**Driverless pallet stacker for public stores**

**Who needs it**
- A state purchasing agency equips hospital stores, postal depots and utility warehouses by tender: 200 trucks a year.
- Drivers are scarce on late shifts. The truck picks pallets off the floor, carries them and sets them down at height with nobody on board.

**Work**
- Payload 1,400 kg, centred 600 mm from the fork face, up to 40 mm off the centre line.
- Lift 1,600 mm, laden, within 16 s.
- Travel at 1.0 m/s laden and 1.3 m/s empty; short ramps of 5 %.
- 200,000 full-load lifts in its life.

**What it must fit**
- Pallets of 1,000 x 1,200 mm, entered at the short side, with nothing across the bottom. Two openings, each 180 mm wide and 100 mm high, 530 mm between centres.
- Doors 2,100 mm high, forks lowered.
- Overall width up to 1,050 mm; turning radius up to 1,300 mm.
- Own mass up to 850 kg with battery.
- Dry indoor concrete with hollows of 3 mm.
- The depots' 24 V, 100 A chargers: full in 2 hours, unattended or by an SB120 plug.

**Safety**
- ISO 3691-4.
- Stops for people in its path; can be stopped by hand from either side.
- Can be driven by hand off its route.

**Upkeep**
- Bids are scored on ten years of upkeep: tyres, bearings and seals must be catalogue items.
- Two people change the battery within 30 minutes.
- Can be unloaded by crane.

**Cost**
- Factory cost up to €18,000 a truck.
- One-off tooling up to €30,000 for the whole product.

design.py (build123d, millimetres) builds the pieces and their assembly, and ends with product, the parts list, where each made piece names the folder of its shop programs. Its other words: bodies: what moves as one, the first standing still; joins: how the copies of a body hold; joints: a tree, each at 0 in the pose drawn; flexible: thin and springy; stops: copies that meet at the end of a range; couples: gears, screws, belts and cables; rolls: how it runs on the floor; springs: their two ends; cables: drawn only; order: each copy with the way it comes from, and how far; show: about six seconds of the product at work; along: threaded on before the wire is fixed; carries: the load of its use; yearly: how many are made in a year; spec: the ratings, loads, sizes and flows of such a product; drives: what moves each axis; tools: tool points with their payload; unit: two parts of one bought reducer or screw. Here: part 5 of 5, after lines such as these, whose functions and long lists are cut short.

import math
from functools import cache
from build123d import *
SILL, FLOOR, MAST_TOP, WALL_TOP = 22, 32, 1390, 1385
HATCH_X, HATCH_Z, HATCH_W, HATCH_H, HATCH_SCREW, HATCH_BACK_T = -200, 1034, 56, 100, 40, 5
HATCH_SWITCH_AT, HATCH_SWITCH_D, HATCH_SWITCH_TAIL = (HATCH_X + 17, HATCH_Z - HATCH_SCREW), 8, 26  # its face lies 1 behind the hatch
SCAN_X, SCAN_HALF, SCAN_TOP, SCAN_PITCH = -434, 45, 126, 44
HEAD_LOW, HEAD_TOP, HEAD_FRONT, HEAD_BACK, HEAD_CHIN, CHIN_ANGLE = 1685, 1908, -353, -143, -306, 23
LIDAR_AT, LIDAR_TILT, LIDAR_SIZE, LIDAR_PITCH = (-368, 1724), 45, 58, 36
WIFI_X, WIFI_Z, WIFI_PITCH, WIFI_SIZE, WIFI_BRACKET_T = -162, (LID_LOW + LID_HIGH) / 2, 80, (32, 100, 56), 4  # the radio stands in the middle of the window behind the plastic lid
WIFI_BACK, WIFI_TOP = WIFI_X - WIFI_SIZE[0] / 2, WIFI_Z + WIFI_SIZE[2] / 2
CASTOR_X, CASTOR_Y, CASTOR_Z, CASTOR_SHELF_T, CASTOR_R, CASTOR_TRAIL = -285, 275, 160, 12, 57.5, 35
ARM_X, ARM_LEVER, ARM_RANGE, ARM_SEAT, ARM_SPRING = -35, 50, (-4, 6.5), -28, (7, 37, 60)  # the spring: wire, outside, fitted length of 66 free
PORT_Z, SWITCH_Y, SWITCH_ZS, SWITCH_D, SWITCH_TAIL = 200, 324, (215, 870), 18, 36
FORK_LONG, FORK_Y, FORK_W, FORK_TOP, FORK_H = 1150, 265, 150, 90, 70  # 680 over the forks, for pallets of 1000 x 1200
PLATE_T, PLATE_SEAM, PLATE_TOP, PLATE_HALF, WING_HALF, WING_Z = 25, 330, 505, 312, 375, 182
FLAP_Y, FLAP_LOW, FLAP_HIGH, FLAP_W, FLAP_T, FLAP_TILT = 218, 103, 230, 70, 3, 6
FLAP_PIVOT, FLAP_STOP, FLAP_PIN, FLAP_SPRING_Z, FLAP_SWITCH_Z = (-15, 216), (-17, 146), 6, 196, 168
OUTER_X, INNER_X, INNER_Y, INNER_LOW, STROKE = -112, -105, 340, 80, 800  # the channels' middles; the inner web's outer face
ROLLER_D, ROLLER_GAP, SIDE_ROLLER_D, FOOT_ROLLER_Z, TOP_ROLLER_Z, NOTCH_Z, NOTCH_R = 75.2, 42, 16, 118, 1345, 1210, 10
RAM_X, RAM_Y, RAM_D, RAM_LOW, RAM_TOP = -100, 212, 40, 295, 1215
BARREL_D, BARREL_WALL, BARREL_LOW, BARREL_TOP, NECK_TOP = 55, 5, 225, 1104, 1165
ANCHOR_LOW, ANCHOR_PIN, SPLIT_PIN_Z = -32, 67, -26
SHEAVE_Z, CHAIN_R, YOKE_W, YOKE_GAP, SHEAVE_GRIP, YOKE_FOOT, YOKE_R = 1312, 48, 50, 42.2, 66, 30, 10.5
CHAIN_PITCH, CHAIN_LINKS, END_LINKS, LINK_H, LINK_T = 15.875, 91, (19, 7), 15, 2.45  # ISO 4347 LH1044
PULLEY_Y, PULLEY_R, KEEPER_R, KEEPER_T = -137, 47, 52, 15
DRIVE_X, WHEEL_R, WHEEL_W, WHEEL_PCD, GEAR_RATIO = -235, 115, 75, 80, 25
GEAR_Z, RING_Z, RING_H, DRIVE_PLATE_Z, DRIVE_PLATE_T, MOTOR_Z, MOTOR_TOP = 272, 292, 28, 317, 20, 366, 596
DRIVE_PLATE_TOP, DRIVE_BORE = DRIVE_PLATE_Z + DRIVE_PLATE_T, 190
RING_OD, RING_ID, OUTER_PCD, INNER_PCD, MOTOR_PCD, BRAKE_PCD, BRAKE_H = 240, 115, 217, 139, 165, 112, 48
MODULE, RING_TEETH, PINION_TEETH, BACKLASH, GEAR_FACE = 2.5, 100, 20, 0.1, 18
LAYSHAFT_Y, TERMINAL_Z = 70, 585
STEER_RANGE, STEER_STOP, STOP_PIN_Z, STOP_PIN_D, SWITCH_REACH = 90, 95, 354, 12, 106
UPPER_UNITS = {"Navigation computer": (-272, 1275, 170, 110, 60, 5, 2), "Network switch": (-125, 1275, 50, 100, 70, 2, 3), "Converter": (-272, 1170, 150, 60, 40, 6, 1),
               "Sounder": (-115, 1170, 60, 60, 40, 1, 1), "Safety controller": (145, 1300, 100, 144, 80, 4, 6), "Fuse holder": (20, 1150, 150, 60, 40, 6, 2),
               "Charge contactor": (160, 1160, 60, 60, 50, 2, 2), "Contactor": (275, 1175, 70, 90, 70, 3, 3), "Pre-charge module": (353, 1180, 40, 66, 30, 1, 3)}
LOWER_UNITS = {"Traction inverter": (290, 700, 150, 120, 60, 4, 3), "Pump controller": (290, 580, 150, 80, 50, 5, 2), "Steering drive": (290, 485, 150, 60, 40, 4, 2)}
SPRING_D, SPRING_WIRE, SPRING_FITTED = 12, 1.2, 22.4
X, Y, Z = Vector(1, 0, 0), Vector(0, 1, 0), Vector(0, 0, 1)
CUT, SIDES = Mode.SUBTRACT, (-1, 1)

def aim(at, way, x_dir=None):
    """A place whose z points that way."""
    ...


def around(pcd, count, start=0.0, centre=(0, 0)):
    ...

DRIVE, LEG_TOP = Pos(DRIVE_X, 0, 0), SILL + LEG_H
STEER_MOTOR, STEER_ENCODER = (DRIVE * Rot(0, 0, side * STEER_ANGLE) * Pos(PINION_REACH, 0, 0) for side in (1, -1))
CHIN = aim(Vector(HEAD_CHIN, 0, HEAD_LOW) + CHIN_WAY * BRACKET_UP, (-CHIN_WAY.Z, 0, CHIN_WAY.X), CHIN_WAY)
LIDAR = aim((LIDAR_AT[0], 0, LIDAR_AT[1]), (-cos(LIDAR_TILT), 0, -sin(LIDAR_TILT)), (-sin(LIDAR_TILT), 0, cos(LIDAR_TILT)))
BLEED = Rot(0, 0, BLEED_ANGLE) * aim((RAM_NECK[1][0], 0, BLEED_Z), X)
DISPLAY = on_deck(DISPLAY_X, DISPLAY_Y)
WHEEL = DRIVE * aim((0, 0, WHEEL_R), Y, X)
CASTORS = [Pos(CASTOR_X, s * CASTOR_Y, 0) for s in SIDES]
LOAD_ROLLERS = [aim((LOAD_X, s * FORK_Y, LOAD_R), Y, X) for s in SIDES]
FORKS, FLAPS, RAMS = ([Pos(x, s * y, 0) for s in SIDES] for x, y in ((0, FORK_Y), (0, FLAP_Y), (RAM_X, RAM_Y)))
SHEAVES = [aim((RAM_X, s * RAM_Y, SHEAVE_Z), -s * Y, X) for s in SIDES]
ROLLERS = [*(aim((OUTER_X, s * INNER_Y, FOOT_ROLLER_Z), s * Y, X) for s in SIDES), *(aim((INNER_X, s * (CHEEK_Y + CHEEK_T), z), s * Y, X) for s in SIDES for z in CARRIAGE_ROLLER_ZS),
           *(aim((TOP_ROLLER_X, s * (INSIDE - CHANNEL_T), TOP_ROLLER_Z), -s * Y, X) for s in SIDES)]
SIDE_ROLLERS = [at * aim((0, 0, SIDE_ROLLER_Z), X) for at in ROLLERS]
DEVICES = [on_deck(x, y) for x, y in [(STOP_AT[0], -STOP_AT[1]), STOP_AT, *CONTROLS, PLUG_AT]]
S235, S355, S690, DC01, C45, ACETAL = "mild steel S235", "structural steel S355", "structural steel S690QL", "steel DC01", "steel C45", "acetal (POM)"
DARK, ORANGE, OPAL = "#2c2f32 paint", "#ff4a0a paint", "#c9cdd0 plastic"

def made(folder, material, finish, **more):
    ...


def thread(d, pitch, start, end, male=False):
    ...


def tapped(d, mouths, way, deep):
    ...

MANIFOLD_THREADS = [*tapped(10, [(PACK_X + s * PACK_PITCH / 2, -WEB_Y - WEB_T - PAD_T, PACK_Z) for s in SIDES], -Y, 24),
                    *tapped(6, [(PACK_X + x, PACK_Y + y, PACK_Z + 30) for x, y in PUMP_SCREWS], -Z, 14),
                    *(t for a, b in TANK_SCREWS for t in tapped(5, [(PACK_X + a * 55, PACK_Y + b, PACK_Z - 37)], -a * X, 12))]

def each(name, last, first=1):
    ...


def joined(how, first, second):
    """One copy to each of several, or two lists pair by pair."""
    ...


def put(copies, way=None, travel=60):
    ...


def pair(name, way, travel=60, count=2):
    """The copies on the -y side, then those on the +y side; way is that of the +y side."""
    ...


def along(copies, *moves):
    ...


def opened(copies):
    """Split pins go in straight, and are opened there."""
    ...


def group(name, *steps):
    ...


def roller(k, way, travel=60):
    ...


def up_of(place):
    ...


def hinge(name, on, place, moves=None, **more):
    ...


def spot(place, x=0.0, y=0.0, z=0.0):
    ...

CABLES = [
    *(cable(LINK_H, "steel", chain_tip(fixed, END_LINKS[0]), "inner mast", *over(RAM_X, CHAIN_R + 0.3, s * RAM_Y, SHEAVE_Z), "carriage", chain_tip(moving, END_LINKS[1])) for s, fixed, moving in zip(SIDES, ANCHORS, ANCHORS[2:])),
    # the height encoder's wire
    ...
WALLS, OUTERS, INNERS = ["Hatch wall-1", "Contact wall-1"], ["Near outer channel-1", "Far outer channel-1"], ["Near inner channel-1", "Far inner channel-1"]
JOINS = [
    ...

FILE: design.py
    *joined("snap", [*each("Pin circlip", 2), "Pinion circlip-1"], ["Pulley pin-1", "Sheave pin-1", "Steering pinion-1"]),  # circlips, sprung into their grooves with pliers
    ["Hand control-1", "Control holder-1", "rests"],
]

ROLLER_BODIES = 2 * ["inner mast"] + 4 * ["carriage"] + 2 * ["frame"]
FLAP_HINGES = [at * aim((FLAP_PIVOT[0], 0, FLAP_PIVOT[1]), Y) for at in FLAPS]
JOINTS = [
    hinge("steering", "frame", DRIVE * Pos(0, 0, RING_Z), range=[-STEER_RANGE, STEER_RANGE]),
    hinge("traction", "steering", WHEEL, "drive wheel"),
    hinge("layshaft", "steering", DRIVE * Pos(0, LAYSHAFT_Y, 240)),
    hinge("motor rotor", "steering", DRIVE * Pos(0, 0, MOTOR_Z)),
    hinge("steering pinion", "frame", STEER_MOTOR * Pos(0, 0, DRIVE_PLATE_TOP)),
    hinge("encoder pinion", "frame", STEER_ENCODER * Pos(0, 0, DRIVE_PLATE_TOP)),
    {"name": "mast", "type": "slide", "on": "frame", "moves": "inner mast", "at": [RAM_X, 0, NECK_TOP], "axis": [0, 0, 1], "range": [0, STROKE]},
    {"name": "forks", "type": "slide", "on": "inner mast", "moves": "carriage", "at": [INNER_X, 0, PLATE_SEAM], "axis": [0, 0, 1], "range": [0, STROKE]},
    *(hinge(f"sheave {k}", "inner mast", aim(at.position, Y)) for k, at in enumerate(SHEAVES, 1)),
    hinge("pulley", "inner mast", aim((RAM_X, PULLEY_Y, SHEAVE_Z), Y)),
    *(hinge(f"mast roller {k}", on, at * Pos(0, 0, ROLLER_GAP / 2)) for k, (on, at) in enumerate(zip(ROLLER_BODIES, ROLLERS), 1)),
    *(hinge(f"side roller {k}", on, at) for k, (on, at) in enumerate(zip(ROLLER_BODIES, SIDE_ROLLERS), 1)),
    *(hinge(f"load roller {k}", "frame", at) for k, at in enumerate(LOAD_ROLLERS, 1)),
    *(hinge(f"castor {k}", "frame", at * Pos(0, 0, 137)) for k, at in enumerate(CASTORS, 1)),
    *(hinge(f"castor arm {k}", f"castor {k}", at * aim((ARM_X, 0, CASTOR_R), -Y), range=list(ARM_RANGE)) for k, at in enumerate(CASTORS, 1)),  # they drop into a hollow of the floor
    *(hinge(f"castor wheel {k}", f"castor arm {k}", at * aim((CASTOR_TRAIL, 0, CASTOR_R), Y)) for k, at in enumerate(CASTORS, 1)),
    *(hinge(f"flap {k}", "carriage", at, range=[0, FLAP_TILT]) for k, at in enumerate(FLAP_HINGES, 1)),
]

ORDER = [
    # the chassis, welded in a jig; it is stood on trestles for what goes in from below
    put("Bulkhead-1"), put(each("Web", 2), X, 340), put(each("Drive ledge", 2), -X, 340), put("Gear guard-1", -X, 340), put("Battery shelf-1", -X, 340), put(each("Castor shelf", 2), -X, 250),
    put("Lead bar-1", X), put(each("Leg", 2), X, 120), put("Leg tie-1", -Z), put(each("Mast stop", 2), Z), put(OUTERS[0], -Y), put(OUTERS[1], Y), put(each("Ram bracket", 2), X, 120), put("Cable tee-1", X),
    put(each("Eye doubler", 2), Z), put(WALLS[0], -Y, 420), put(WALLS[1], Y, 420),
    put("Base plate-1", -Z), put("Bumper rail-1", -Z), put("Visor-1", -X), put("Cover frame-1", -X), put("Hatch back-1", Y, 30), put("Scanner back-1", Z), put(each("Tie rail", 2), -X),
    # once it is coated
    put("Membrane grommet-1", X, 15), *pair("Oblong grommet", Y, 20, 4), put("Shelf grommet-1", Z, 20), put(each("Cover magnet", 2), -X, 20), put(each("Magnet screw", 2), -X, 20),
    put(each("Panel peg", 4), X, 20), put(each("Spare screw", 3), X, 20), put("Blind grommet-1", X, 15), put("Lead clamp-1", -X, 30), put(each("Clamp screw", 2), -X, 40),
    # wheels
    *(step for k in (1, 2) for step in (
        group(f"load roller {k}", put([f"Load core-{k}", f"Load tyre-{k}"]), put([f"Load bearing outer-{2 * k - 1}", f"Load bearing inner-{2 * k - 1}"], -Y), put(f"Load spacer-{k}", Y),
              put([f"Load bearing outer-{2 * k}", f"Load bearing inner-{2 * k}"], Y), put(f"Load washer-{2 * k - 1}", -Y), put(f"Load washer-{2 * k}", Y)),
        put(f"@load roller {k}", Z, 90), put(f"Castor shim-{k}", -Z, 160), put([f"Castor plate-{k}", f"Castor fork-{k}", f"Castor arm-{k}", f"Castor spring-{k}", f"Castor wheel-{k}"], -Z, 160))),
    *pair("Load axle", Y, 130), put(each("Axle pin", 2), Z), put(each("Castor bolt", 8), -Z, 30),
    # steering and drive
    group("drive plate", put("Drive plate-1"), put(["Slewing outer-1", "Slewing inner-1"], -Z), put(each("Slewing screw", 8), Z), put(each("Stop block", 2), Z), put(each("Stop block screw", 4), Z)),
    put("@drive plate", -X, 340), put(each("Drive plate bolt", 6), Z, 45),
    group("gearbox", put(["Gear case-1", "Gear input-1", "Gear layshaft-1", "Gear output-1"]), put(["Wheel core-1", "Drive tyre-1"], -Y), put(each("Wheel bolt", 5), -Y), put("Ring gear-1", Z, 90)),
    put("@gearbox", -Z, 350), group("adapter", put("Motor adapter-1"), put("Steering stop pin-1", X)), along("@adapter", Z * 80, -X * 300), put(each("Gearbox bolt", 8), Z, 120),
    along(["Traction stator-1", "Traction rotor-1"], Z * 55, -X * 300), along(each("Motor screw", 3, 2), Z * 30, -X * 160),
    along(["Motor screw-1", "Motor screw-4"], Z * 30, X * 160), put(["Brake body-1", "Brake disc-1"], Z, 75), put(each("Brake screw", 3), Z, 65),
    put("Motor encoder-1", Z, 30), put(each("Motor encoder screw", 2), Z, 20),
    group("pinion", put("Pinion housing-1"), put(["Pinion bearing outer-1", "Pinion bearing inner-1"], -Z, 20), put("Steering pinion-1", -Z), put(["Pinion bearing outer-2", "Pinion bearing inner-2"], Z, 30), put("Pinion circlip-1", Z, 20)),
    put("@pinion", Z, 75), put(["Steering motor-1", "Steering shaft-1"], Z, 45),
    group("steering encoder", put(["Steering encoder-1", "Encoder shaft-1"]), put("Encoder pinion-1", -Z), put("Encoder set screw-1", Plane(STEER_ENCODER).x_dir, 20)), put("@steering encoder", Z, 75),
    along([*each("Steering screw", 2), *each("Steering encoder screw", 2)], Z * 250, -X * 160), put(each("Steering switch", 2), Z, 20), put(each("Steering switch screw", 2), Z, 20),
    # what sits in and beside the tunnel
    put("Height encoder-1", X, 90), put(each("Height encoder screw", 2), X, 30), put("Tunnel cover-1", X), put(each("Tunnel screw", 6), X, 30), put(each("Lead bar screw", 7), X, 20),
    put(["Contact block-1", *each("Contact bar", 4)], -Y, 30), put(each("Contact screw", 2), -Y, 20),
    put("Charging socket-1", Y, 30), put(each("Socket screw", 2), Y, 20), put("Hatch-1", -Y, 20), put(each("Hatch screw", 2), -Y, 20), put("Hatch switch-1", Y, 20), put(each("Mast switch", 2), -X, 20),
    put("Cable clip-1", X, 20), put("Clip screw-1", X, 20), along("Scanner-1", Z * 31, -X * 90), put(each("Scanner screw", 2), -Z, 20), put("Safety edge-1", -Z), put("Edge screw-1", -X, 25),
    # rams and power pack
    *(step for k in (1, 2) for step in (group(f"anchor {k}", put(f"Chain anchor-{k}"), put(f"Anchor nut-{k}", -Z, 70)), put(f"@anchor {k}", Z, 560))), along(each("Anchor nut", 6, 5), -Z * 35, X * 120),
    opened(each("Split pin", 2)),
    *(step for k in (1, 2) for step in (
        group(f"gland {k}", put(f"Gland-{k}"), put(f"Rod seal-{k}", Z, 30), put(f"Wiper-{k}", Z, 20), put(f"Gland O-ring-{k}", -Z, 20)),
        group(f"ram {k}", put(f"Ram-{k}"), put(f"Stop collar-{k}", -Z), put(f"Collar screw-{k}", -Z)),
        group(f"cylinder {k}", put(f"Ram barrel-{k}"), put(f"Ram base-{k}", -Z, 30), put(f"Ram neck-{k}", Z, 30), put(f"@ram {k}", Z, 930), put(f"@gland {k}", Z, 120), put(f"Bleed plug-{k}", up_of(BLEED), 15)),
        put(f"@cylinder {k}", Z, 900))),
    group("power pack", put(["Manifold-1", "Pump motor-1", "Oil tank-1"]), put(each("Pump screw", 3), Z, 220), put(each("Tank screw", 2), -X, 30), put(each("Tank screw", 4, 3), X, 30)),
    along(each("Burst valve", 2), -X * 100, Z * 60, -X * 220), put("Pump pad-1", -Y, 30), put("@power pack", -X, 250), put(each("Pack bolt", 2), Y, 40),
    put(each("Yoke", 2), Z), put(each("Ram screw", 2), Z, 170),
    # mast and carriage; each weldment is welded and coated before its rollers go on, and their side rollers are set to it
    *(group(f"flap {k}", put(f"Flap holder-{k}"), put(f"Spring seat screw-{k}", X, 20), put(f"Spring seat nut-{k}", -X, 20), put(f"Heel switch-{k}", -X, 40), put(f"Flap spring-{k}", X, 40), put(f"Heel flap-{k}", X, 40),
            put(each("Flap pin", 2 * k, 2 * k - 1), -Y, 80), put(each("Flap clip", 2 * k, 2 * k - 1), -X, 15)) for k in (1, 2)),
    *(group(f"anchor {k}", put(f"Chain anchor-{k}"), put(f"Anchor nut-{k}", -Z, 70)) for k in (3, 4)),
    group("carriage", put("Carriage plate-1"), put(each("Heel doubler", 2), -X), put(each("Carriage cheek", 2), -X), put("Back rest-1", X), put(each("Chain lug", 2), -X), put(each("Fork", 2), X), put(each("Fork cheek", 4), -Z), put(each("Photocell lug", 2), -Z), put(each("Lead tube", 2), -Z),
          put(each("Heel bar", 4), -Z), put(each("Fork rest", 2), -Z), put("Wire lug-1", -X),
          *(along(f"@flap {k}", -X * 30, Z * 19, -X * 40) for k in (1, 2)), put(each("Flap screw", 4), -X, 20), put(each("Photocell", 2), X, 80), put("Junction box-1", -X), put(each("Box screw", 2), -X, 20),
          put("Cable clip-2", -X, 20), put("Clip screw-2", -X, 20), put("Wire end-1", -Z, 20),
          put("@anchor 3", Z, 60), put("@anchor 4", Z, 60), put(each("Anchor nut", 8, 7), -Z, 30), opened(each("Split pin", 4, 3))),
    group("mast", put("Foot bar-1"), put(INNERS[0], -Y), put(INNERS[1], Y), *pair("Mast rail", Y), put("Top bar-1", Z), put("Cable keeper-1", -Z),
          *pair("Roller dowel", Y, 20), roller(1, -Y), roller(2, Y), *pair("Foot bush", -Y, 25), *pair("Foot screw", -Y, 50), along("@carriage", Z * 10, X * 130),
          *pair("Cheek dowel", -Y, 30, 4), *(roller(k, -Z, 480) for k in (4, 6, 3, 5)), *pair("Cheek bush", -Y, 40, 4), *pair("Cheek screw", -Y, 60, 4)),
    put("Roller dowel-3", Y, 20), put("Roller dowel-4", -Y, 20), put("@mast", Z, 1420), roller(7, Z, 110), roller(8, Z, 110), *pair("Top bush", Y, 40), *pair("Top screw", Y), put(each("Yoke screw", 8), Z, 40),
    *(step for k, way in ((1, Y), (2, -Y)) for step in (
        group(f"sheave {k}", put(f"Sheave-{k}"), put([f"Sheave bearing outer-{2 * k - 1}", f"Sheave bearing inner-{2 * k - 1}"], -way), put(f"Sheave shim-{4 * k - 2}", way), put(f"Sheave shim-{4 * k - 1}", way),
              put([f"Sheave bearing outer-{2 * k}", f"Sheave bearing inner-{2 * k}"], way), put(f"Sheave shim-{4 * k - 3}", -way), put(f"Sheave shim-{4 * k}", way)), put(f"@sheave {k}", X, 120))),
    put("Sheave pin-1", -Y, 80), group("pulley", put("Pulley pin-1"), put("Cable pulley-1", -Y, 130)), put("@pulley", Y, 80), *pair("Pin circlip", Y, 20),
    *({"put": [f"Lift chain-{k}", f"Chain tail-{k}"], "in_place": "threaded"} for k in (1, 2)),
    # post, electrics and covers
    group("radio", put("Radio bracket-1"), put("Radio-1", X, 40), put(each("Radio screw", 2), -X, 20)),
    group("head", put("Head hood-1"), put(each("Lid nut", 4), -X, 15), put("Head floor-1", -Z), *pair("Head cheek", Y),
          put("Lidar bracket-1", up_of(CHIN), 20), put(each("Bracket screw", 2), up_of(CHIN), 15), along(each("Bracket nut", 2), -up_of(CHIN) * 20, X * 190), put("Grommet-1", up_of(CHIN), 15),
          put("Lidar-1", up_of(LIDAR), 40), *pair("Lidar screw", Y, 15, 4), along("@radio", Z * 30, X * 60), put(each("Radio bracket screw", 2), -Z, 20),
          put("Head lid-1", X, 30), put(each("Lid screw", 4), X, 40)),
    group("post", put("Post back-1"), put("Post-1", -X), put("Post flange-1", Z)), put("@post", Z, 220), put(each("Post bolt", 4), X, 20),
    put("Light bar-1", X, 20), put(each("Lamp", 2), X, 20), put(each("Lamp screw", 6), X, 15),
    group("upper panel", put("Upper panel-1"), put([f"{name}-1" for name in UPPER_UNITS], -X), put(each("Unit screw", 2 * len(UPPER_UNITS)), -X, 20), put(each("Board standoff", 6), -X, 15),
          put("Output board-1", -X, 20), put(each("Board screw", 6), -X, 15)),
    along("@upper panel", -X * 75, Z * 260), group("lower panel", put("Lower panel-1"), put([f"{name}-1" for name in LOWER_UNITS], -X), put(each("Unit screw", 2 * len(UPPER_UNITS | LOWER_UNITS))[2 * len(UPPER_UNITS):], -X, 20)),
    put("@lower panel", -X, 260), put(each("Panel screw", 8), -X, 20), put("Fan-1", Y, 30), put(each("Fan screw", 2), Y, 40), put(["Battery-1", "Battery plug-1"], -X, 250), put(each("Battery bolt", 4), Z, 20),
    group("nose cover", put("Nose cover-1"), put(each("Cover rest", 2), X), put("Low lamp-1", X), put("Low lens-1", -X), *pair("Pocket handle", Y, 30)),
    put(["Cover pad-1", "Cover pad-4", "Cover pad-5"], -X, 15), put(["Cover pad-2", "Cover pad-6"], -Y, 15), put(["Cover pad-3", "Cover pad-7"], Y, 15), put(each("Band tape", 2), -X, 200),
    put("Light band-1", -X, 200), put("@nose cover", -X, 300), put("Cover screw-1", -X, 15), put("Cover screw-2", -Y, 15), put("Cover screw-3", Y, 15),
    group("top cover", put("Deck-1"), put("Top skirt-1", -Z), put("Upstand-1", X), put("Display tray-1", -up_of(DISPLAY)), put("Display-1", up_of(DISPLAY)), put(each("Display screw", 2), up_of(DISPLAY), 40), put(each("Display nut", 2), -up_of(DISPLAY), 20),
          *(step for head, base, at in zip([*each("Stop button", 2), *each("Push button", 3), "Key switch-1", "Control plug-1"], [*each("Stop base", 2), *each("Button base", 3), "Key base-1", "Plug base-1"], DEVICES)
            for step in (put(head, up_of(at), 20), put(base, -up_of(at), 20)))),
    along("@top cover", Z * 45, -X * 400), put(each("Deck screw", 2), X, 15), put("@head", Z, 30), put(each("Head screw", 4), -Z, 20),
    put("Control holder-1", Y, 20), put(each("Holder screw", 2), Y, 15), put(["Hand control-1", "Control boot-1", "Keypad-1", *each("Key", 4)], Z, 170),
]

LOAD_ROLLER = "heavy-duty load roller 80 x 100, Vulkollan 95 Shore A, 900 kg at 6 km/h, steel core, for two 6204"
CASTOR = "sprung swivel castor 115 x 55, polyurethane, 400 kg; swing arm on a compression spring 7 x 37 x 66, 4.5 coils, 200 N/mm"
ROLLER = "combined mast roller bearing 75.2 x 42, ring 32 wide, sealed, 45 kN radial and 8 kN axial, side roller on an eccentric, screw-on hub M12 with a locating slot of 6"
PACK = ("hydraulic power pack 24 V 3 kW, 8.7 l/min at 140 bar, 150 bar relief, with check and relief valves, pressure sensor, and in the return "
        "a seat valve 20 W, a proportional lowering valve 0.8 A and a pressure-compensated flow regulator of 9 l/min")
CHAIN = f"leaf chain ISO 4347 LH1044, {CHAIN_LINKS} pitches, 66.7 kN"
BATTERY = "LiFePO4 battery 24 V 180 Ah with protection, management, thermistors, grips and a keyed two-pole plug of 200 A"
# Dropped at once, the brake gives 250 N m at the wheel, under the gearbox's 300, and slows the empty truck by 2.2 m/s2, under the 2.8 at which its load rollers lift.
# It holds the laden truck on a slope of 5 % twice over.
BRAKE = "spring-applied brake 10 N m, with reduced spring set, 24 V 30 W, bore 20"
STEER_GEARMOTOR = "servo gear motor 24 V 165 W with encoder and planetary 40:1, 18 N m, 75 rpm, keyed shaft 14 x 30"
STEER_SENSOR = "multiturn absolute safety encoder 58 mm, PL d, CANopen Safety, 24 V, shaft 10 x 20 with flat"

product = {
    "name": "Driverless pallet stacker",
    "yearly": 200,
    # Screws in the drive, the mast, the carriage and the post are set with threadlocker.
    # Weldments are fettled before they are coated: outside seams are dressed, and cut edges that are still sharp are broken by hand.
    "pieces": {
        "Base plate": made("base_plate", S235, DARK),
        "Bumper rail": made("bumper_rail", S235, DARK),
        "Hatch wall": made("hatch_wall", S235, DARK),
        "Contact wall": made("contact_wall", S235, DARK),
        "Eye doubler": made("eye_doubler", S355, DARK),
        "Visor": made("visor", S235, DARK),
        "Bulkhead": made("bulkhead", S235, DARK),
        "Web": made("web", S235, DARK),
        "Drive plate": made("drive_plate", S235, DARK),
        "Drive ledge": made("drive_ledge", S235, DARK),
        "Drive plate bolt": {"bought": "ISO4762 M10x35"},
        "Oblong grommet": {"bought": "oblong cable grommet 180 x 70 for 10 of plate", "material": "rubber EPDM", "finish": "black rubber", "grams": 22},
        "Lead bar": made("lead_bar", S235, DARK),
        "Lead clamp": {"bought": "split cable clamp block for three leads of 9 and three of 5", "material": "PA6", "finish": "black plastic", "grams": 50},
        "Clamp screw": {"bought": "ISO4762 M5x25"},
        "Gear guard": made("gear_guard", S235, DARK),
        "Scanner back": made("scanner_back", S235, DARK),
        "Membrane grommet": {"bought": "oblong cable grommet 88 x 62 with a slit membrane, for 5 of plate", "material": "rubber EPDM", "finish": "black rubber", "grams": 18},
        "Tie rail": made("tie_rail", S235, DARK),
        "Stop block": made("stop_block", S235, "zinc steel"),
        "Stop block screw": {"bought": "ISO4762 M8x40"},
        "Castor shelf": made("castor_shelf", S235, DARK),
        "Battery shelf": made("battery_shelf", S235, DARK),
        "Leg": made("leg", S355, DARK),
        "Mast stop": made("mast_stop", S235, DARK),
        "Leg tie": made("leg_tie", S355, DARK),
        "Near outer channel": made("near_outer_channel", S690, DARK),
        "Far outer channel": made("far_outer_channel", S690, DARK),
        "Ram bracket": made("ram_bracket", S355, DARK),
        "Cable tee": made("cable_tee", S235, DARK),
        "Cover frame": made("cover_frame", S235, DARK),
        "Hatch back": made("hatch_back", S235, DARK),
        "Hatch": made("hatch", S235, DARK),
        "Tunnel cover": made("tunnel_cover", S235, DARK),
        "Hatch screw": {"bought": "ISO10642 M4x10"},
        "Tunnel screw": {"bought": "ISO7380 M5x12"},
        "Lead bar screw": {"bought": "ISO7380 M4x10"},
        "Safety edge": {"bought": "pressure-sensitive safety edge 40 x 14, two channels, self-adhesive", "material": "rubber EPDM", "finish": "#303234 rubber", "grams": 700},
        "Edge screw": {"bought": "ISO7380 M6x10", "finish": "zinc steel"},
        "Load tyre": {"bought": LOAD_ROLLER, "material": "polyurethane", "finish": "#d8c4a0 plastic", "grams": 270},
        "Load core": {"bought": LOAD_ROLLER, "material": "steel", "finish": "steel", "grams": 1090},
        "Load bearing outer": {"bought": "ball bearing 6204-2RS, 20 x 47 x 14", "material": "bearing steel", "finish": "ground steel", "grams": 75},
        "Load bearing inner": {"bought": "ball bearing 6204-2RS, 20 x 47 x 14", "material": "bearing steel", "finish": "ground steel", "grams": 35},
        "Load spacer": made("load_spacer", C45, "steel"),
        "Load axle": made("load_axle", C45, "zinc steel"),
        "Load washer": {"bought": "shim ring DIN 988 20 x 28 x 1.4", "material": "steel", "finish": "steel", "grams": 3},
        "Axle pin": {"bought": "spring pin ISO 8752 5 x 40", "material": "spring steel", "finish": "blackened steel", "grams": 4},
        "Castor shim": made("castor_shim", DC01, "zinc steel"),
        "Castor plate": {"bought": CASTOR, "material": "steel", "finish": "zinc steel", "grams": 1400},
        "Castor fork": {"bought": CASTOR, "material": "steel", "finish": "zinc steel", "grams": 1750},
        "Castor arm": {"bought": CASTOR, "material": "steel", "finish": "zinc steel", "grams": 750},
        "Castor spring": {"bought": CASTOR, "material": "spring steel", "finish": "blue paint", "grams": 185},
        "Castor wheel": {"bought": CASTOR, "material": "polyurethane on iron", "finish": "#d8c4a0 plastic", "grams": 2100},
        "Castor bolt": {"bought": "ISO4762 M10x20"},
        "Slewing outer": {"bought": "four-point slewing bearing 115 x 240 x 28, sealed", "material": "bearing steel", "finish": "ground steel", "grams": 3970, "threads": tapped(8, [(*p, RING_H) for p in around(OUTER_PCD, 8, 22.5)], -Z, RING_H)},
        "Slewing inner": {"bought": "four-point slewing bearing 115 x 240 x 28, sealed", "material": "bearing steel", "finish": "ground steel", "grams": 2830},
        "Slewing screw": {"bought": "ISO10642 M8x35"},
        "Ring gear": made("ring_gear", C45, "steel"),
        "Motor adapter": made("motor_adapter", "aluminium 6061-T6", "aluminium"),
        "Steering stop pin": {"bought": "ISO2338 12x40"},
        "Gearbox bolt": {"bought": "ISO4762 M8x80"},
        "Gear case": {"bought": "upright helical bevel gearbox 25:1, 300 N m, oil-filled, with taper roller bearings and lip seals", "material": "cast iron", "finish": "#4a5560 paint", "grams": 9500, "threads": tapped(8, [(*p, GEAR_Z) for p in around(INNER_PCD, 8, 22.5)], -Z, 14)},
        "Gear input": {"bought": "upright helical bevel gearbox 25:1, 300 N m, oil-filled, with taper roller bearings and lip seals", "material": "16MnCr5", "finish": "steel", "grams": 650},
        "Gear layshaft": {"bought": "upright helical bevel gearbox 25:1, 300 N m, oil-filled, with taper roller bearings and lip seals", "material": "16MnCr5", "finish": "steel", "grams": 1500},
        "Gear output": {"bought": "upright helical bevel gearbox 25:1, 300 N m, oil-filled, with taper roller bearings and lip seals", "material": "16MnCr5", "finish": "steel", "grams": 2700, "threads": tapped(10, [(*p, 12) for p in around(WHEEL_PCD, 5)], Z, 18)},
        "Drive tyre": {"bought": "polyurethane drive wheel 230 x 75, iron core, five holes", "material": "polyurethane", "finish": "#d8c4a0 plastic", "grams": 1200},
        "Wheel core": {"bought": "polyurethane drive wheel 230 x 75, iron core, five holes", "material": "cast iron", "finish": "dark grey paint", "grams": 4600},
        "Wheel bolt": {"bought": "ISO4762 M10x25"},
        "Traction stator": {"bought": "AC traction motor 24 V 1.25 kW, 4.8 N m at 2500 rpm, 3200 rpm at most, keyed at both ends", "material": "aluminium, iron and copper", "finish": "aluminium", "grams": 10500, "threads": tapped(6, [(*p, MOTOR_TOP) for p in around(BRAKE_PCD, 3)], -Z, 16)},
        "Traction rotor": {"bought": "AC traction motor 24 V 1.25 kW, 4.8 N m at 2500 rpm, 3200 rpm at most, keyed at both ends", "material": "steel", "finish": "steel", "grams": 5500},
        "Motor screw": {"bought": "ISO4762 M8x25"},
        "Brake body": {"bought": BRAKE, "material": "steel", "finish": "zinc steel", "grams": 2340, "threads": tapped(3, [(0, s * 30, BRAKE_H) for s in SIDES], -Z, 8)},
        "Brake disc": {"bought": BRAKE, "material": "steel hub with linings", "finish": "black", "grams": 255},
        "Brake screw": {"bought": "ISO4762 M6x60"},
        "Motor encoder": {"bought": "safety encoder PL d, 1024 lines, 24 V, two separate outputs, for a shaft of 8", "material": "plastic", "finish": "black plastic", "grams": 80},
        "Motor encoder screw": {"bought": "ISO7380 M3x8"},
        "Steering motor": {"bought": STEER_GEARMOTOR, "material": "aluminium and steel", "finish": "black paint", "grams": 2300},
        "Steering shaft": {"bought": STEER_GEARMOTOR, "material": "steel", "finish": "steel", "grams": 240},
        "Steering pinion": made("steering_pinion", C45, "steel"),
        "Pinion housing": made("pinion_housing", S355, "blackened steel"),
        "Pinion bearing outer": {"bought": "ball bearing 6005-2RS C3, 25 x 47 x 12", "material": "bearing steel", "finish": "ground steel", "grams": 55},
        "Pinion bearing inner": {"bought": "ball bearing 6005-2RS C3, 25 x 47 x 12", "material": "bearing steel", "finish": "ground steel", "grams": 25},
        "Pinion circlip": {"bought": "shaft circlip DIN 471 25 x 1.2, groove 23.9 x 1.3", "flexible": True, "material": "spring steel", "finish": "blackened steel", "grams": 2},
        "Steering screw": {"bought": "ISO4762 M6x35"},
        "Steering encoder": {"bought": STEER_SENSOR, "material": "aluminium", "finish": "aluminium", "grams": 330},
        "Encoder shaft": {"bought": STEER_SENSOR, "material": "stainless steel", "finish": "steel", "grams": 50},
        "Encoder pinion": made("encoder_pinion", ACETAL, "white plastic"),
        "Encoder set screw": {"bought": "ISO4026 M6x12"},
        "Steering encoder screw": {"bought": "ISO4762 M6x20"},
        "Steering switch": {"bought": "flat inductive limit switch 24 V, 4 mm", "material": "plastic", "finish": "yellow plastic", "grams": 15},
        "Steering switch screw": {"bought": "ISO7380 M4x16"},
        "Manifold": {"bought": PACK, "material": "aluminium", "finish": "aluminium", "grams": 5100, "threads": MANIFOLD_THREADS},
        "Pump motor": {"bought": PACK, "material": "steel and copper", "finish": "black paint", "grams": 12500},
        "Oil tank": {"bought": PACK, "material": "HDPE, with oil", "finish": "white plastic", "grams": 4000},
        "Pump screw": {"bought": "ISO4762 M6x16"},
        "Tank screw": {"bought": "ISO7380 M5x25"},
        "Pump pad": made("pump_pad", S235, "zinc steel"),
        "Pack bolt": {"bought": "ISO4762 M10x35"},
        "Ram base": made("ram_base", S355, DARK),
        "Ram barrel": made("ram_barrel", S355, DARK),
        "Ram neck": made("ram_neck", S355, DARK, threads=[thread(56, 2, (0, 0, 71), (0, 0, 46))]),
        "Bleed plug": {"bought": "hexagon head taper screw plug M8 x 1, 13 across flats, with sealant", "material": "steel", "finish": "zinc steel", "grams": 10, "threads": [thread(8, 1, (0, 0, 0), (0, 0, -8), True)]},
        "Gland": made("gland", "cast iron", "steel", threads=[thread(56, 2, (0, 0, -22), (0, 0, -5), True)]),
        "Rod seal": {"bought": "hydraulic rod seal 40 x 50 x 7.3, polyurethane u-cup, 400 bar", "material": "TPU", "finish": "blue rubber", "grams": 5},
        "Wiper": {"bought": "rod wiper seal 40 x 48 x 4 / 7", "material": "rubber NBR", "finish": "black rubber", "grams": 3},
        "Gland O-ring": {"bought": "O-ring 48 x 2 NBR, 90 Shore A", "material": "rubber NBR", "finish": "black rubber", "grams": 1},
        "Ram": made("ram", "hardened shaft steel", "chrome"),
        "Stop collar": made("stop_collar", C45, "steel"),
        "Collar screw": {"bought": "ISO4762 M12x40"},
        "Burst valve": {"bought": "hose-burst valve M14 x 1.5 with sealed swivel elbow, 250 bar", "material": "steel", "finish": "zinc steel", "grams": 220, "threads": [thread(14, 1.5, (0, 0, 0), (0, 0, -12), True)]},
        "Near inner channel": made("near_inner_channel", S690, DARK),
        "Far inner channel": made("far_inner_channel", S690, DARK),
        "Mast rail": made("mast_rail", S690, DARK),
        "Foot bar": made("foot_bar", S355, DARK),
        "Top bar": made("top_bar", S355, DARK),
        "Cable keeper": made("cable_keeper", S235, DARK),
        "Roller hub": {"bought": ROLLER, "material": "alloy steel", "finish": "ground steel", "grams": 550, "threads": tapped(12, [(0, 0, 6)], Z, 19.4)},
        "Mast roller": {"bought": ROLLER, "material": "bearing steel", "finish": "ground steel", "grams": 610},
        "Side roller": {"bought": ROLLER, "material": "bearing steel", "finish": "ground steel", "grams": 16},
        "Foot bush": made("foot_bush", C45, "blackened steel"),
        "Cheek bush": made("cheek_bush", C45, "blackened steel"),
        "Top bush": made("top_bush", C45, "blackened steel"),
        "Roller dowel": {"bought": "ISO2338 6x16"},
        "Cheek dowel": {"bought": "ISO2338 6x24"},

        "Foot screw": {"bought": "ISO10642 M12x35"},
        "Top screw": {"bought": "ISO10642 M12x40"},
        "Cheek screw": {"bought": "ISO10642 M12x50"},
        "Yoke": made("yoke", S355, DARK),
        "Ram screw": {"bought": "ISO4762 M12x45"},
        "Yoke screw": {"bought": "ISO10642 M6x25"},
        "Sheave": made("sheave", C45, "blackened steel"),
        "Sheave bearing outer": {"bought": "ball bearing 6305-2RS, 25 x 62 x 17", "material": "bearing steel", "finish": "ground steel", "grams": 165},
        "Sheave bearing inner": {"bought": "ball bearing 6305-2RS, 25 x 62 x 17", "material": "bearing steel", "finish": "ground steel", "grams": 70},
        "Sheave shim": {"bought": "support washer DIN 988 25 x 35 x 2", "material": "spring steel", "finish": "steel", "grams": 7},
        "Pulley pin": made("pulley_pin", C45, "zinc steel"),
        "Sheave pin": made("sheave_pin", C45, "zinc steel"),
        "Pin circlip": {"bought": "shaft circlip DIN 471 25 x 1.2, groove 23.9 x 1.3", "flexible": True, "material": "spring steel", "finish": "blackened steel", "grams": 2},
        "Cable pulley": made("cable_pulley", ACETAL, "black plastic"),
        "Chain anchor": {"bought": "anchor bolt M12 with pin for leaf chain LH1044", "material": "alloy steel", "finish": "zinc steel", "grams": 150, "threads": [thread(12, 1.75, (0, 0, ANCHOR_LOW), (0, 0, 45), True)]},
        "Anchor nut": {"bought": "ISO4032 M12"},
        "Split pin": {"bought": "opened split pin ISO1234 3.2 x 20, in 12 mm pin, zinc-plated steel", "material": "mild steel", "finish": "zinc steel", "grams": 1.415},
        "Lift chain": {"bought": CHAIN, "material": "alloy steel", "finish": "steel", "grams": 560},
        "Chain tail": {"bought": CHAIN, "material": "alloy steel", "finish": "steel", "grams": 210},
        "Carriage plate": made("carriage_plate", S355, DARK),
        "Back rest": made("back_rest", S235, DARK),
        "Carriage cheek": made("carriage_cheek", S355, DARK),
        "Heel doubler": made("heel_doubler", S355, DARK),
        "Chain lug": made("chain_lug", S355, DARK),
        "Wire lug": made("wire_lug", S235, DARK),
        "Fork": made("fork", S355, DARK),
        "Fork rest": made("fork_rest", S235, DARK),
        "Lead tube": made("lead_tube", S235, DARK),
        "Fork cheek": made("fork_cheek", S355, DARK),
        "Heel bar": made("heel_bar", S355, DARK),
        "Photocell lug": made("photocell_lug", S235, DARK),
        "Photocell": {"bought": "diffuse photoelectric sensor M18, 24 V, 300 mm", "material": "plastic", "finish": "black plastic", "grams": 45, "threads": [thread(18, 1, (0, 0, 0), (0, 0, -36), True)]},
        "Heel flap": made("heel_flap", DC01, "#a4abb2 paint"),
        "Flap holder": made("flap_holder", DC01, "zinc steel"),
        "Flap pin": {"bought": "clevis pin 6 x 73 with groove for DIN 6799", "material": "stainless steel", "finish": "stainless steel", "grams": 17},
        "Flap clip": {"bought": "DIN6799 5"},
        "Flap spring": made("flap_spring", "spring steel", "steel"),
        "Spring seat screw": {"bought": "ISO4762 M5x10"},
        "Spring seat nut": {"bought": "ISO4032 M5"},
        "Flap screw": {"bought": "ISO7380 M5x10"},
        "Heel switch": {"bought": "inductive switch M12 x 35, 24 V, 4 mm", "material": "brass", "finish": "nickel", "grams": 25, "threads": [thread(12, 1, (0, 0, 0), (0, 0, -22), True)]},
        "Junction box": {"bought": "sensor junction box 24 V, four M12 ports", "material": "plastic", "finish": "black plastic", "grams": 110},
        "Box screw": {"bought": "ISO7380 M4x8"},
        "Cable clip": {"bought": "rubber-lined cable clip for a lead of 7, one M5 screw", "material": "zinc steel", "finish": "zinc steel", "grams": 5},
        "Clip screw": {"bought": "ISO7380 M5x8"},
        "Shelf grommet": {"bought": "split cable grommet 7 for a hole of 18 in 8 of plate", "material": "rubber EPDM", "finish": "black rubber", "grams": 3},
        "Mast switch": {"bought": "inductive proximity sensor M18 x 45, flush type, 24 V, 8 mm", "material": "brass", "finish": "nickel", "grams": 50, "threads": [thread(SWITCH_D, 1, (0, 0, 0), (0, 0, -9), True)]},
        "Height encoder": {"bought": "compact draw-wire encoder 2000 mm, CANopen, 24 V", "material": "aluminium", "finish": "aluminium", "grams": 300},
        "Wire end": {"bought": "wire end with M5 stud, for a draw wire", "material": "stainless steel", "finish": "stainless steel", "grams": 7, "threads": [thread(5, 0.8, (0, 0, 0), (0, 0, -8), True)]},
        "Height encoder screw": {"bought": "ISO7380 M5x12"},
        "Battery": {"bought": BATTERY, "material": "steel case", "finish": "#35506e paint", "grams": 58000},
        "Battery plug": {"bought": BATTERY, "material": "plastic", "finish": "red plastic", "grams": 200},
        "Battery bolt": {"bought": "ISO4762 M8x12"},
        "Upper panel": made("upper_panel", "aluminium 5052-H32", "aluminium"),
        "Lower panel": made("lower_panel", "aluminium 5052-H32", "aluminium"),
        "Panel screw": {"bought": "ISO7380 M6x12"},
        "Panel peg": {"bought": "ISO7380 M6x10", "finish": "zinc steel"},
        "Spare screw": {"bought": "ISO7380 M5x6", "finish": "zinc steel"},
        "Blind grommet": {"bought": "blind grommet for a hole of 20 in 6 of plate", "material": "rubber EPDM", "finish": "black rubber", "grams": 4},
        "Navigation computer": {"bought": "fanless navigation computer 24 V 30 W", "material": "electronics", "finish": "#30343a paint", "grams": 1300},
        "Network switch": {"bought": "Ethernet switch 24 V 4 W, PoE", "material": "electronics", "finish": "#2f6a4f paint", "grams": 350},
        "Converter": {"bought": "isolated DC converter 24 V to 24 V, 240 W", "material": "electronics", "finish": "aluminium", "grams": 600},
        "Sounder": {"bought": "voice sounder 24 V 5 W", "material": "electronics", "finish": "black plastic", "grams": 150},
        "Safety controller": {"bought": "safety controller 24 V 8 W, two channels, PL d, with speed monitor and CANopen Safety", "material": "electronics", "finish": "yellow plastic", "grams": 600},
        "Fuse holder": {"bought": "fuse holder with minus bar and 200 A main, 125 A charging, 30 A steering and 15 A control fuses", "material": "electronics", "finish": "black plastic", "grams": 450},
        "Charge contactor": {"bought": "contactor 125 A, normally open, coil 24 V 6 W", "material": "electronics", "finish": "black plastic", "grams": 400},
        "Contactor": {"bought": "main contactor 200 A with mirror contact, coil 24 V 10 W", "material": "electronics", "finish": "black plastic", "grams": 650},
        "Pre-charge module": {"bought": "pre-charge module 24 V with relay, 10 ohm 50 W resistor and 5 A fuse", "material": "electronics", "finish": "aluminium", "grams": 120},
        "Traction inverter": {"bought": "AC traction inverter 24 V 150 A, CANopen, safe torque off", "material": "electronics", "finish": "aluminium", "grams": 1500},
        "Pump controller": {"bought": "pump motor controller 24 V 200 A, CANopen, with enable input, pressure input and current-regulated valve output", "material": "electronics", "finish": "aluminium", "grams": 1000},
        "Steering drive": {"bought": "servo drive 24 V 25 A, CANopen, safe torque off", "material": "electronics", "finish": "black paint", "grams": 400},
        "Unit screw": {"bought": "ISO7380 M4x8"},
        "Output board": made("output_board", "FR4", "green"),
        "Board standoff": {"bought": "hexagon standoff M3 x 10, male and female", "material": "brass", "finish": "brass", "grams": 2, "threads": [thread(3, 0.5, (0, 0, 0), (0, 0, -5), True), thread(3, 0.5, (0, 0, 10), (0, 0, 3))]},
        "Board screw": {"bought": "ISO7380 M3x6"},
        "Fan": {"bought": "fan 80 x 25, 24 V 3 W", "material": "plastic", "finish": "black plastic", "grams": 85},
        "Fan screw": {"bought": "ISO4762 M4x35"},
        "Contact block": {"bought": "charging contact block 24 V 100 A, two main and two pilot poles", "material": "PA6", "finish": "black plastic", "grams": 600},
        "Contact bar": {"bought": "charging contact block 24 V 100 A, two main and two pilot poles", "material": "copper", "finish": "copper", "grams": 10},
        "Contact screw": {"bought": "ISO7380 M5x10"},
        "Charging socket": {"bought": "charging socket SB120, 24 V 120 A, keyed, finger-safe, in a flanged housing", "material": "plastic", "finish": "red plastic", "grams": 150},
        "Socket screw": {"bought": "ISO7380 M4x8"},
        "Hatch switch": {"bought": "inductive safety switch M8 x 30, flush type, PL d, two outputs, 24 V, 2 mm", "material": "stainless steel", "finish": "stainless steel", "grams": 12,
                         "threads": [thread(HATCH_SWITCH_D, 1, (0, 0, 0), (0, 0, 1 - HATCH_BACK_T), True)]},
        "Scanner": {"bought": "safety laser scanner 24 V 4 W, Ethernet, with two pigtails and M12 plugs", "material": "aluminium and plastic", "finish": "black plastic", "grams": 250, "threads": tapped(5, [(SCAN_X, s * SCAN_PITCH / 2, FLOOR) for s in SIDES], Z, 10)},
        "Scanner screw": {"bought": "ISO7380 M5x16"},
        "Light bar": {"bought": "LED light bar 24 V 8 W", "material": "aluminium", "finish": "white plastic", "grams": 200},
        "Lamp": {"bought": "LED signal lamp 24 V 3 W", "material": "plastic", "finish": "white plastic", "grams": 50},
        "Lamp screw": {"bought": "ISO7380 M4x8"},
        "Post": made("post", S235, DARK),
        "Post back": made("post_back", S235, DARK),
        "Post flange": made("post_flange", S235, DARK),
        "Post bolt": {"bought": "ISO7380 M8x16", "finish": "zinc steel"},
        "Head hood": made("head_hood", DC01, DARK),
        "Head cheek": made("head_cheek", DC01, DARK),
        "Head floor": made("head_floor", S235, DARK),
        "Head lid": made("head_lid", "ABS", "#2c2f32 plastic"),
        "Head screw": {"bought": "ISO7380 M5x12"},
        "Lid screw": {"bought": "ISO7380 M4x8"},
        "Lid nut": {"bought": "weld nut DIN 929 M4", "material": "steel", "finish": "steel", "grams": 1, "threads": [thread(4, 0.7, (0, 0, 0), (0, 0, 3.5))]},
        "Bracket screw": {"bought": "ISO7380 M4x10"},
        "Bracket nut": {"bought": "ISO4032 M4"},
        "Grommet": {"bought": "split cable grommet 6 for a hole of 12 in 5 of sheet", "material": "rubber EPDM", "finish": "black rubber", "grams": 1},
        "Radio": {"bought": "Wi-Fi client 24 V 5 W with inner aerials", "material": "plastic", "finish": "white plastic", "grams": 220, "threads": tapped(4, [(WIFI_BACK, s * WIFI_PITCH / 2, WIFI_Z) for s in SIDES], X, 9)},
        "Radio screw": {"bought": "ISO7380 M4x12"},
        "Radio bracket": made("radio_bracket", S235, "zinc steel"),
        "Radio bracket screw": {"bought": "ISO7380 M4x10"},
        "Lidar bracket": made("lidar_bracket", "stainless steel 304", "stainless steel"),
        "Lidar": {"bought": "3D navigation lidar 24 V 7 W, Ethernet", "material": "aluminium and glass", "finish": "#17181a plastic", "grams": 270, "threads": [t for s in SIDES for t in tapped(4, [(k * LIDAR_PITCH / 2, s * LIDAR_SIZE / 2, 12) for k in SIDES], -s * Y, 9)]},
        "Lidar screw": {"bought": "ISO7380 M4x10"},
        "Nose cover": made("nose_cover", DC01, ORANGE),
        "Cover rest": made("cover_rest", DC01, ORANGE),
        "Cover magnet": {"bought": "pot magnet 20 x 6, countersunk for M4, 90 N", "material": "NdFeB in steel", "finish": "nickel", "grams": 13},
        "Magnet screw": {"bought": "ISO10642 M4x12"},
        "Cover screw": {"bought": "ISO7380 M5x12", "finish": "zinc steel"},
        "Cover pad": {"bought": "self-adhesive rubber washer 5.5 x 16 x 4", "material": "rubber EPDM", "finish": "black rubber", "grams": 1},
        "Light band": made("light_band", "PC", OPAL),
        "Band tape": {"bought": "acrylic foam tape 8 x 1, adhesive on both sides", "material": "foam", "finish": "#d0d2d4 plastic", "grams": 6},
        "Low lens": made("low_lens", "PC", OPAL),
        "Low lamp": {"bought": "LED signal lamp 24 V 3 W, self-adhesive", "material": "plastic", "finish": "white plastic", "grams": 60},
        "Pocket handle": {"bought": "snap-in pocket handle 96 x 40", "material": "ABS", "finish": "black plastic", "grams": 20},
        "Top skirt": made("top_skirt", DC01, ORANGE),
        "Deck": made("deck", DC01, ORANGE),
        "Display tray": made("display_tray", DC01, ORANGE),
        "Upstand": made("upstand", DC01, ORANGE),
        "Deck screw": {"bought": "ISO7380 M5x8"},
        "Display": {"bought": "touch display 5 inch, 24 V 4 W", "material": "plastic and glass", "finish": "#141518 plastic", "grams": 260},
        "Display screw": {"bought": "ISO7380 M4x16"},
        "Display nut": {"bought": "ISO4032 M4"},
        "Stop button": {"bought": "emergency stop button 22 mm, twist release, 2 NC, 24 V", "material": "plastic", "finish": "#c81e2d plastic", "grams": 30, "threads": [thread(22, 1.5, (0, 0, 0), (0, 0, -14), True)]},
        "Push button": {"bought": "push button 22 mm, 24 V", "material": "plastic", "finish": "black plastic", "grams": 15, "threads": [thread(22, 1.5, (0, 0, 0), (0, 0, -14), True)]},
        "Key switch": {"bought": "key switch 22 mm, 24 V", "material": "plastic", "finish": "black plastic", "grams": 35, "threads": [thread(22, 1.5, (0, 0, 0), (0, 0, -14), True)]},
        "Control plug": {"bought": "keyed panel connector 22 mm with its plug, 12 poles", "material": "plastic", "finish": "#e8a625 plastic", "grams": 45, "threads": [thread(22, 1.5, (0, 0, 0), (0, 0, -14), True)]},
        "Stop base": {"bought": "emergency stop button 22 mm, twist release, 2 NC, 24 V", "material": "plastic", "finish": "black plastic", "grams": 20, "threads": [thread(22, 1.5, (0, 0, 0), (0, 0, -14))]},
        "Button base": {"bought": "push button 22 mm, 24 V", "material": "plastic", "finish": "black plastic", "grams": 20, "threads": [thread(22, 1.5, (0, 0, 0), (0, 0, -14))]},
        "Key base": {"bought": "key switch 22 mm, 24 V", "material": "plastic", "finish": "black plastic", "grams": 20, "threads": [thread(22, 1.5, (0, 0, 0), (0, 0, -14))]},
        "Plug base": {"bought": "keyed panel connector 22 mm with its plug, 12 poles", "material": "plastic", "finish": "black plastic", "grams": 20, "threads": [thread(22, 1.5, (0, 0, 0), (0, 0, -14))]},
        "Control holder": made("control_holder", DC01, DARK),
        "Holder screw": {"bought": "ISO7380 M5x8"},
        "Hand control": {"bought": "hand control pendant 24 V, four keys and enabling grip", "material": "ABS", "finish": "#e8a625 plastic", "grams": 480},
        "Control boot": {"bought": "hand control pendant 24 V, four keys and enabling grip", "material": "rubber EPDM", "finish": "black rubber", "grams": 20},
        "Keypad": {"bought": "hand control pendant 24 V, four keys and enabling grip", "material": "polyester", "finish": "#b9bcc0 plastic", "grams": 6},
        "Key": {"bought": "hand control pendant 24 V, four keys and enabling grip", "material": "silicone", "finish": "black plastic", "grams": 2},
    },
    "bodies": {
        "frame": ["Bulkhead-1"],
        "load roller 1": ["Load tyre-1", "Load core-1", "Load bearing outer-1", "Load bearing outer-2"],
        "load roller 2": ["Load tyre-2", "Load core-2", "Load bearing outer-3", "Load bearing outer-4"],
        "castor 1": ["Castor fork-1", "Castor spring-1"],
        "castor 2": ["Castor fork-2", "Castor spring-2"],
        "castor arm 1": ["Castor arm-1"],
        "castor arm 2": ["Castor arm-2"],
        "castor wheel 1": ["Castor wheel-1"],
        "castor wheel 2": ["Castor wheel-2"],
        "steering": ["Slewing inner-1", "Ring gear-1", "Motor adapter-1", "Steering stop pin-1", *each("Gearbox bolt", 8), "Gear case-1", "Traction stator-1", *each("Motor screw", 4), "Brake body-1", *each("Brake screw", 3), "Motor encoder-1", "Motor encoder screw-1", "Motor encoder screw-2"],
        "motor rotor": ["Gear input-1", "Traction rotor-1", "Brake disc-1"],
        "layshaft": ["Gear layshaft-1"],
        "drive wheel": ["Gear output-1", "Drive tyre-1", "Wheel core-1", *each("Wheel bolt", 5)],
        "steering pinion": ["Steering shaft-1", "Steering pinion-1", *each("Pinion bearing inner", 2), "Pinion circlip-1"],
        "encoder pinion": ["Encoder shaft-1", "Encoder pinion-1", "Encoder set screw-1"],
        "inner mast": ["Ram-1", "Ram-2", "Stop collar-1", "Stop collar-2", "Collar screw-1", "Collar screw-2", "Near inner channel-1", "Far inner channel-1", "Mast rail-1", "Mast rail-2", "Foot bar-1", "Top bar-1", "Cable keeper-1", *each("Roller hub", 2), *each("Foot bush", 2), *each("Roller dowel", 2), *each("Foot screw", 2), "Yoke-1", "Yoke-2", "Ram screw-1", "Ram screw-2", *each("Yoke screw", 8), *each("Sheave bearing inner", 4), *each("Sheave shim", 8), "Pulley pin-1", "Sheave pin-1", "Pin circlip-1", "Pin circlip-2"],
        "carriage": [*each("Roller hub", 6, 3), *each("Cheek bush", 4), *each("Cheek dowel", 4), *each("Cheek screw", 4), *each("Split pin", 4, 3), *each("Chain tail", 2), *each("Heel bar", 4), "Wire lug-1", "Wire end-1", "Chain anchor-3", "Chain anchor-4", "Anchor nut-3", "Anchor nut-4", "Anchor nut-7", "Anchor nut-8", "Carriage plate-1", "Back rest-1", "Carriage cheek-1", "Carriage cheek-2", "Heel doubler-1", "Heel doubler-2", "Chain lug-1", "Chain lug-2", "Fork-1", "Fork-2", *each("Fork rest", 2), "Lead tube-1", "Lead tube-2", *each("Fork cheek", 4), "Photocell lug-1", "Photocell lug-2", "Photocell-1", "Photocell-2", "Flap holder-1", "Flap holder-2", *each("Flap pin", 4), *each("Flap clip", 4), "Flap spring-1", "Flap spring-2", "Spring seat screw-1", "Spring seat screw-2", "Spring seat nut-1", "Spring seat nut-2", *each("Flap screw", 4), "Heel switch-1", "Heel switch-2", "Junction box-1", *each("Box screw", 2), "Cable clip-2", "Clip screw-2"],
        **{f"{name.lower()} {k}": [f"{name}-{k}"] for name in ("Mast roller", "Side roller") for k in range(1, 9)},
        "sheave 1": ["Sheave-1", "Sheave bearing outer-1", "Sheave bearing outer-2"],
        "sheave 2": ["Sheave-2", "Sheave bearing outer-3", "Sheave bearing outer-4"],
        "pulley": ["Cable pulley-1"],
        "flap 1": ["Heel flap-1"],
        "flap 2": ["Heel flap-2"],
    },
    "joins": JOINS,
    "joints": JOINTS,
    "stops": [*({"joint": "mast", "at": 0, "between": [channel, f"Mast stop-{k}"]} for k, channel in enumerate(INNERS, 1)), {"joint": "mast", "at": STROKE, "between": ["Stop collar-1", "Gland-1"]},
              {"joint": "forks", "at": 0, "between": ["Carriage cheek-1", "Foot bar-1"]}, *({"joint": "forks", "at": 0, "between": [f"Fork rest-{k}", f"Leg-{k}"]} for k in (1, 2)),
              *({"joint": f"castor arm {k}", "at": at, "between": [f"Castor arm-{k}", f"Castor fork-{k}"]} for k in (1, 2) for at in ARM_RANGE),
              *({"joint": f"flap {k}", "at": at, "between": [f"Heel flap-{k}", f"Flap pin-{2 * k}"]} for k in (1, 2) for at in (0, FLAP_TILT))],
    "couples": [
        {"follows": "layshaft", "drive": "traction", "ratio": GEAR_RATIO / 4, "between": ["Gear layshaft-1", "Gear output-1"], "unit": True},
        {"follows": "motor rotor", "drive": "layshaft", "ratio": -4, "between": ["Gear input-1", "Gear layshaft-1"], "unit": True},
        *({"follows": name.lower(), "drive": "steering", "ratio": -RING_TEETH / PINION_TEETH, "between": [f"{name}-1", "Ring gear-1"]} for name in ("Steering pinion", "Encoder pinion")),
        {"follows": "forks", "drive": "mast", "ratio": 1, "cable": True},  # pulled by the two leaf chains
    ],
    "springs": [*({"copy": f"Flap spring-{k}", "from": ["carriage", list(spot(at, -PLATE_T, 0, FLAP_SPRING_Z))], "to": [f"flap {k}", list(spot(at, SPRING_FITTED - PLATE_T, 0, FLAP_SPRING_Z))]} for k, at in enumerate(FLAPS, 1)),
                *({"copy": f"Castor spring-{k}", "from": [f"castor {k}", list(spot(at, ARM_SEAT - ARM_SPRING[2], 0, CASTOR_R + ARM_LEVER))], "to": [f"castor arm {k}", list(spot(at, ARM_SEAT, 0, CASTOR_R + ARM_LEVER))]}
                  for k, at in enumerate(CASTORS, 1))],
    "rolls": {"along": [1, 0, 0], "driven_by": "traction",
              "wheels": [["traction", "Drive tyre-1"], *([f"load roller {k}", f"Load tyre-{k}"] for k in (1, 2)), *([f"castor wheel {k}", f"Castor wheel-{k}"] for k in (1, 2))]},
    "drives": [
        {"joint": "traction", "by": ["Traction stator-1", "Traction rotor-1"], "rated": 110, "peak": 280, "speed": 750, "brake": True},  # 4.8 N m x 25 x 0.92 up to 1.2 m/s; 1.5 m/s empty
        {"joint": "steering", "by": ["Steering motor-1", "Steering shaft-1"], "rated": 85, "peak": 200, "speed": 90},  # 18 N m x 5 x 0.95
        {"joint": "mast", "by": ["Ram barrel-1", "Ram-1"], "rated": 35200, "peak": 37700, "speed": 58},
    ],
    "tools": [{"on": "Fork-1", "at": [600, 0, FORK_TOP], "payload_kg": 1400}],
    "carries": [{"on": each("Fork", 2), "newtons": 13700}],
    "cables": CABLES,
    "order": ORDER,
    "show": [{"move": {"traction": 300}, "seconds": 1.5}, {"move": {"mast": STROKE}, "seconds": 2}, {"move": {"traction": 0, "mast": 100}, "seconds": 1.5},
             {"move": {"steering": 80}, "seconds": 0.8}, {"move": {"steering": 0, "mast": 0}, "seconds": 0.8}],
    "spec": {"grams": 680000, "size": [1640, None, HEAD_TOP], "volts": 24, "watts": 4500,
             "work": [{"drive": "mast", "by": "fluid", "out": "mast", "travel": STROKE, "newtons": 2 * 13700, "rated": 35200}],
             "loads": [{"in": "Ram barrel-1", "bar": 150}]},
}
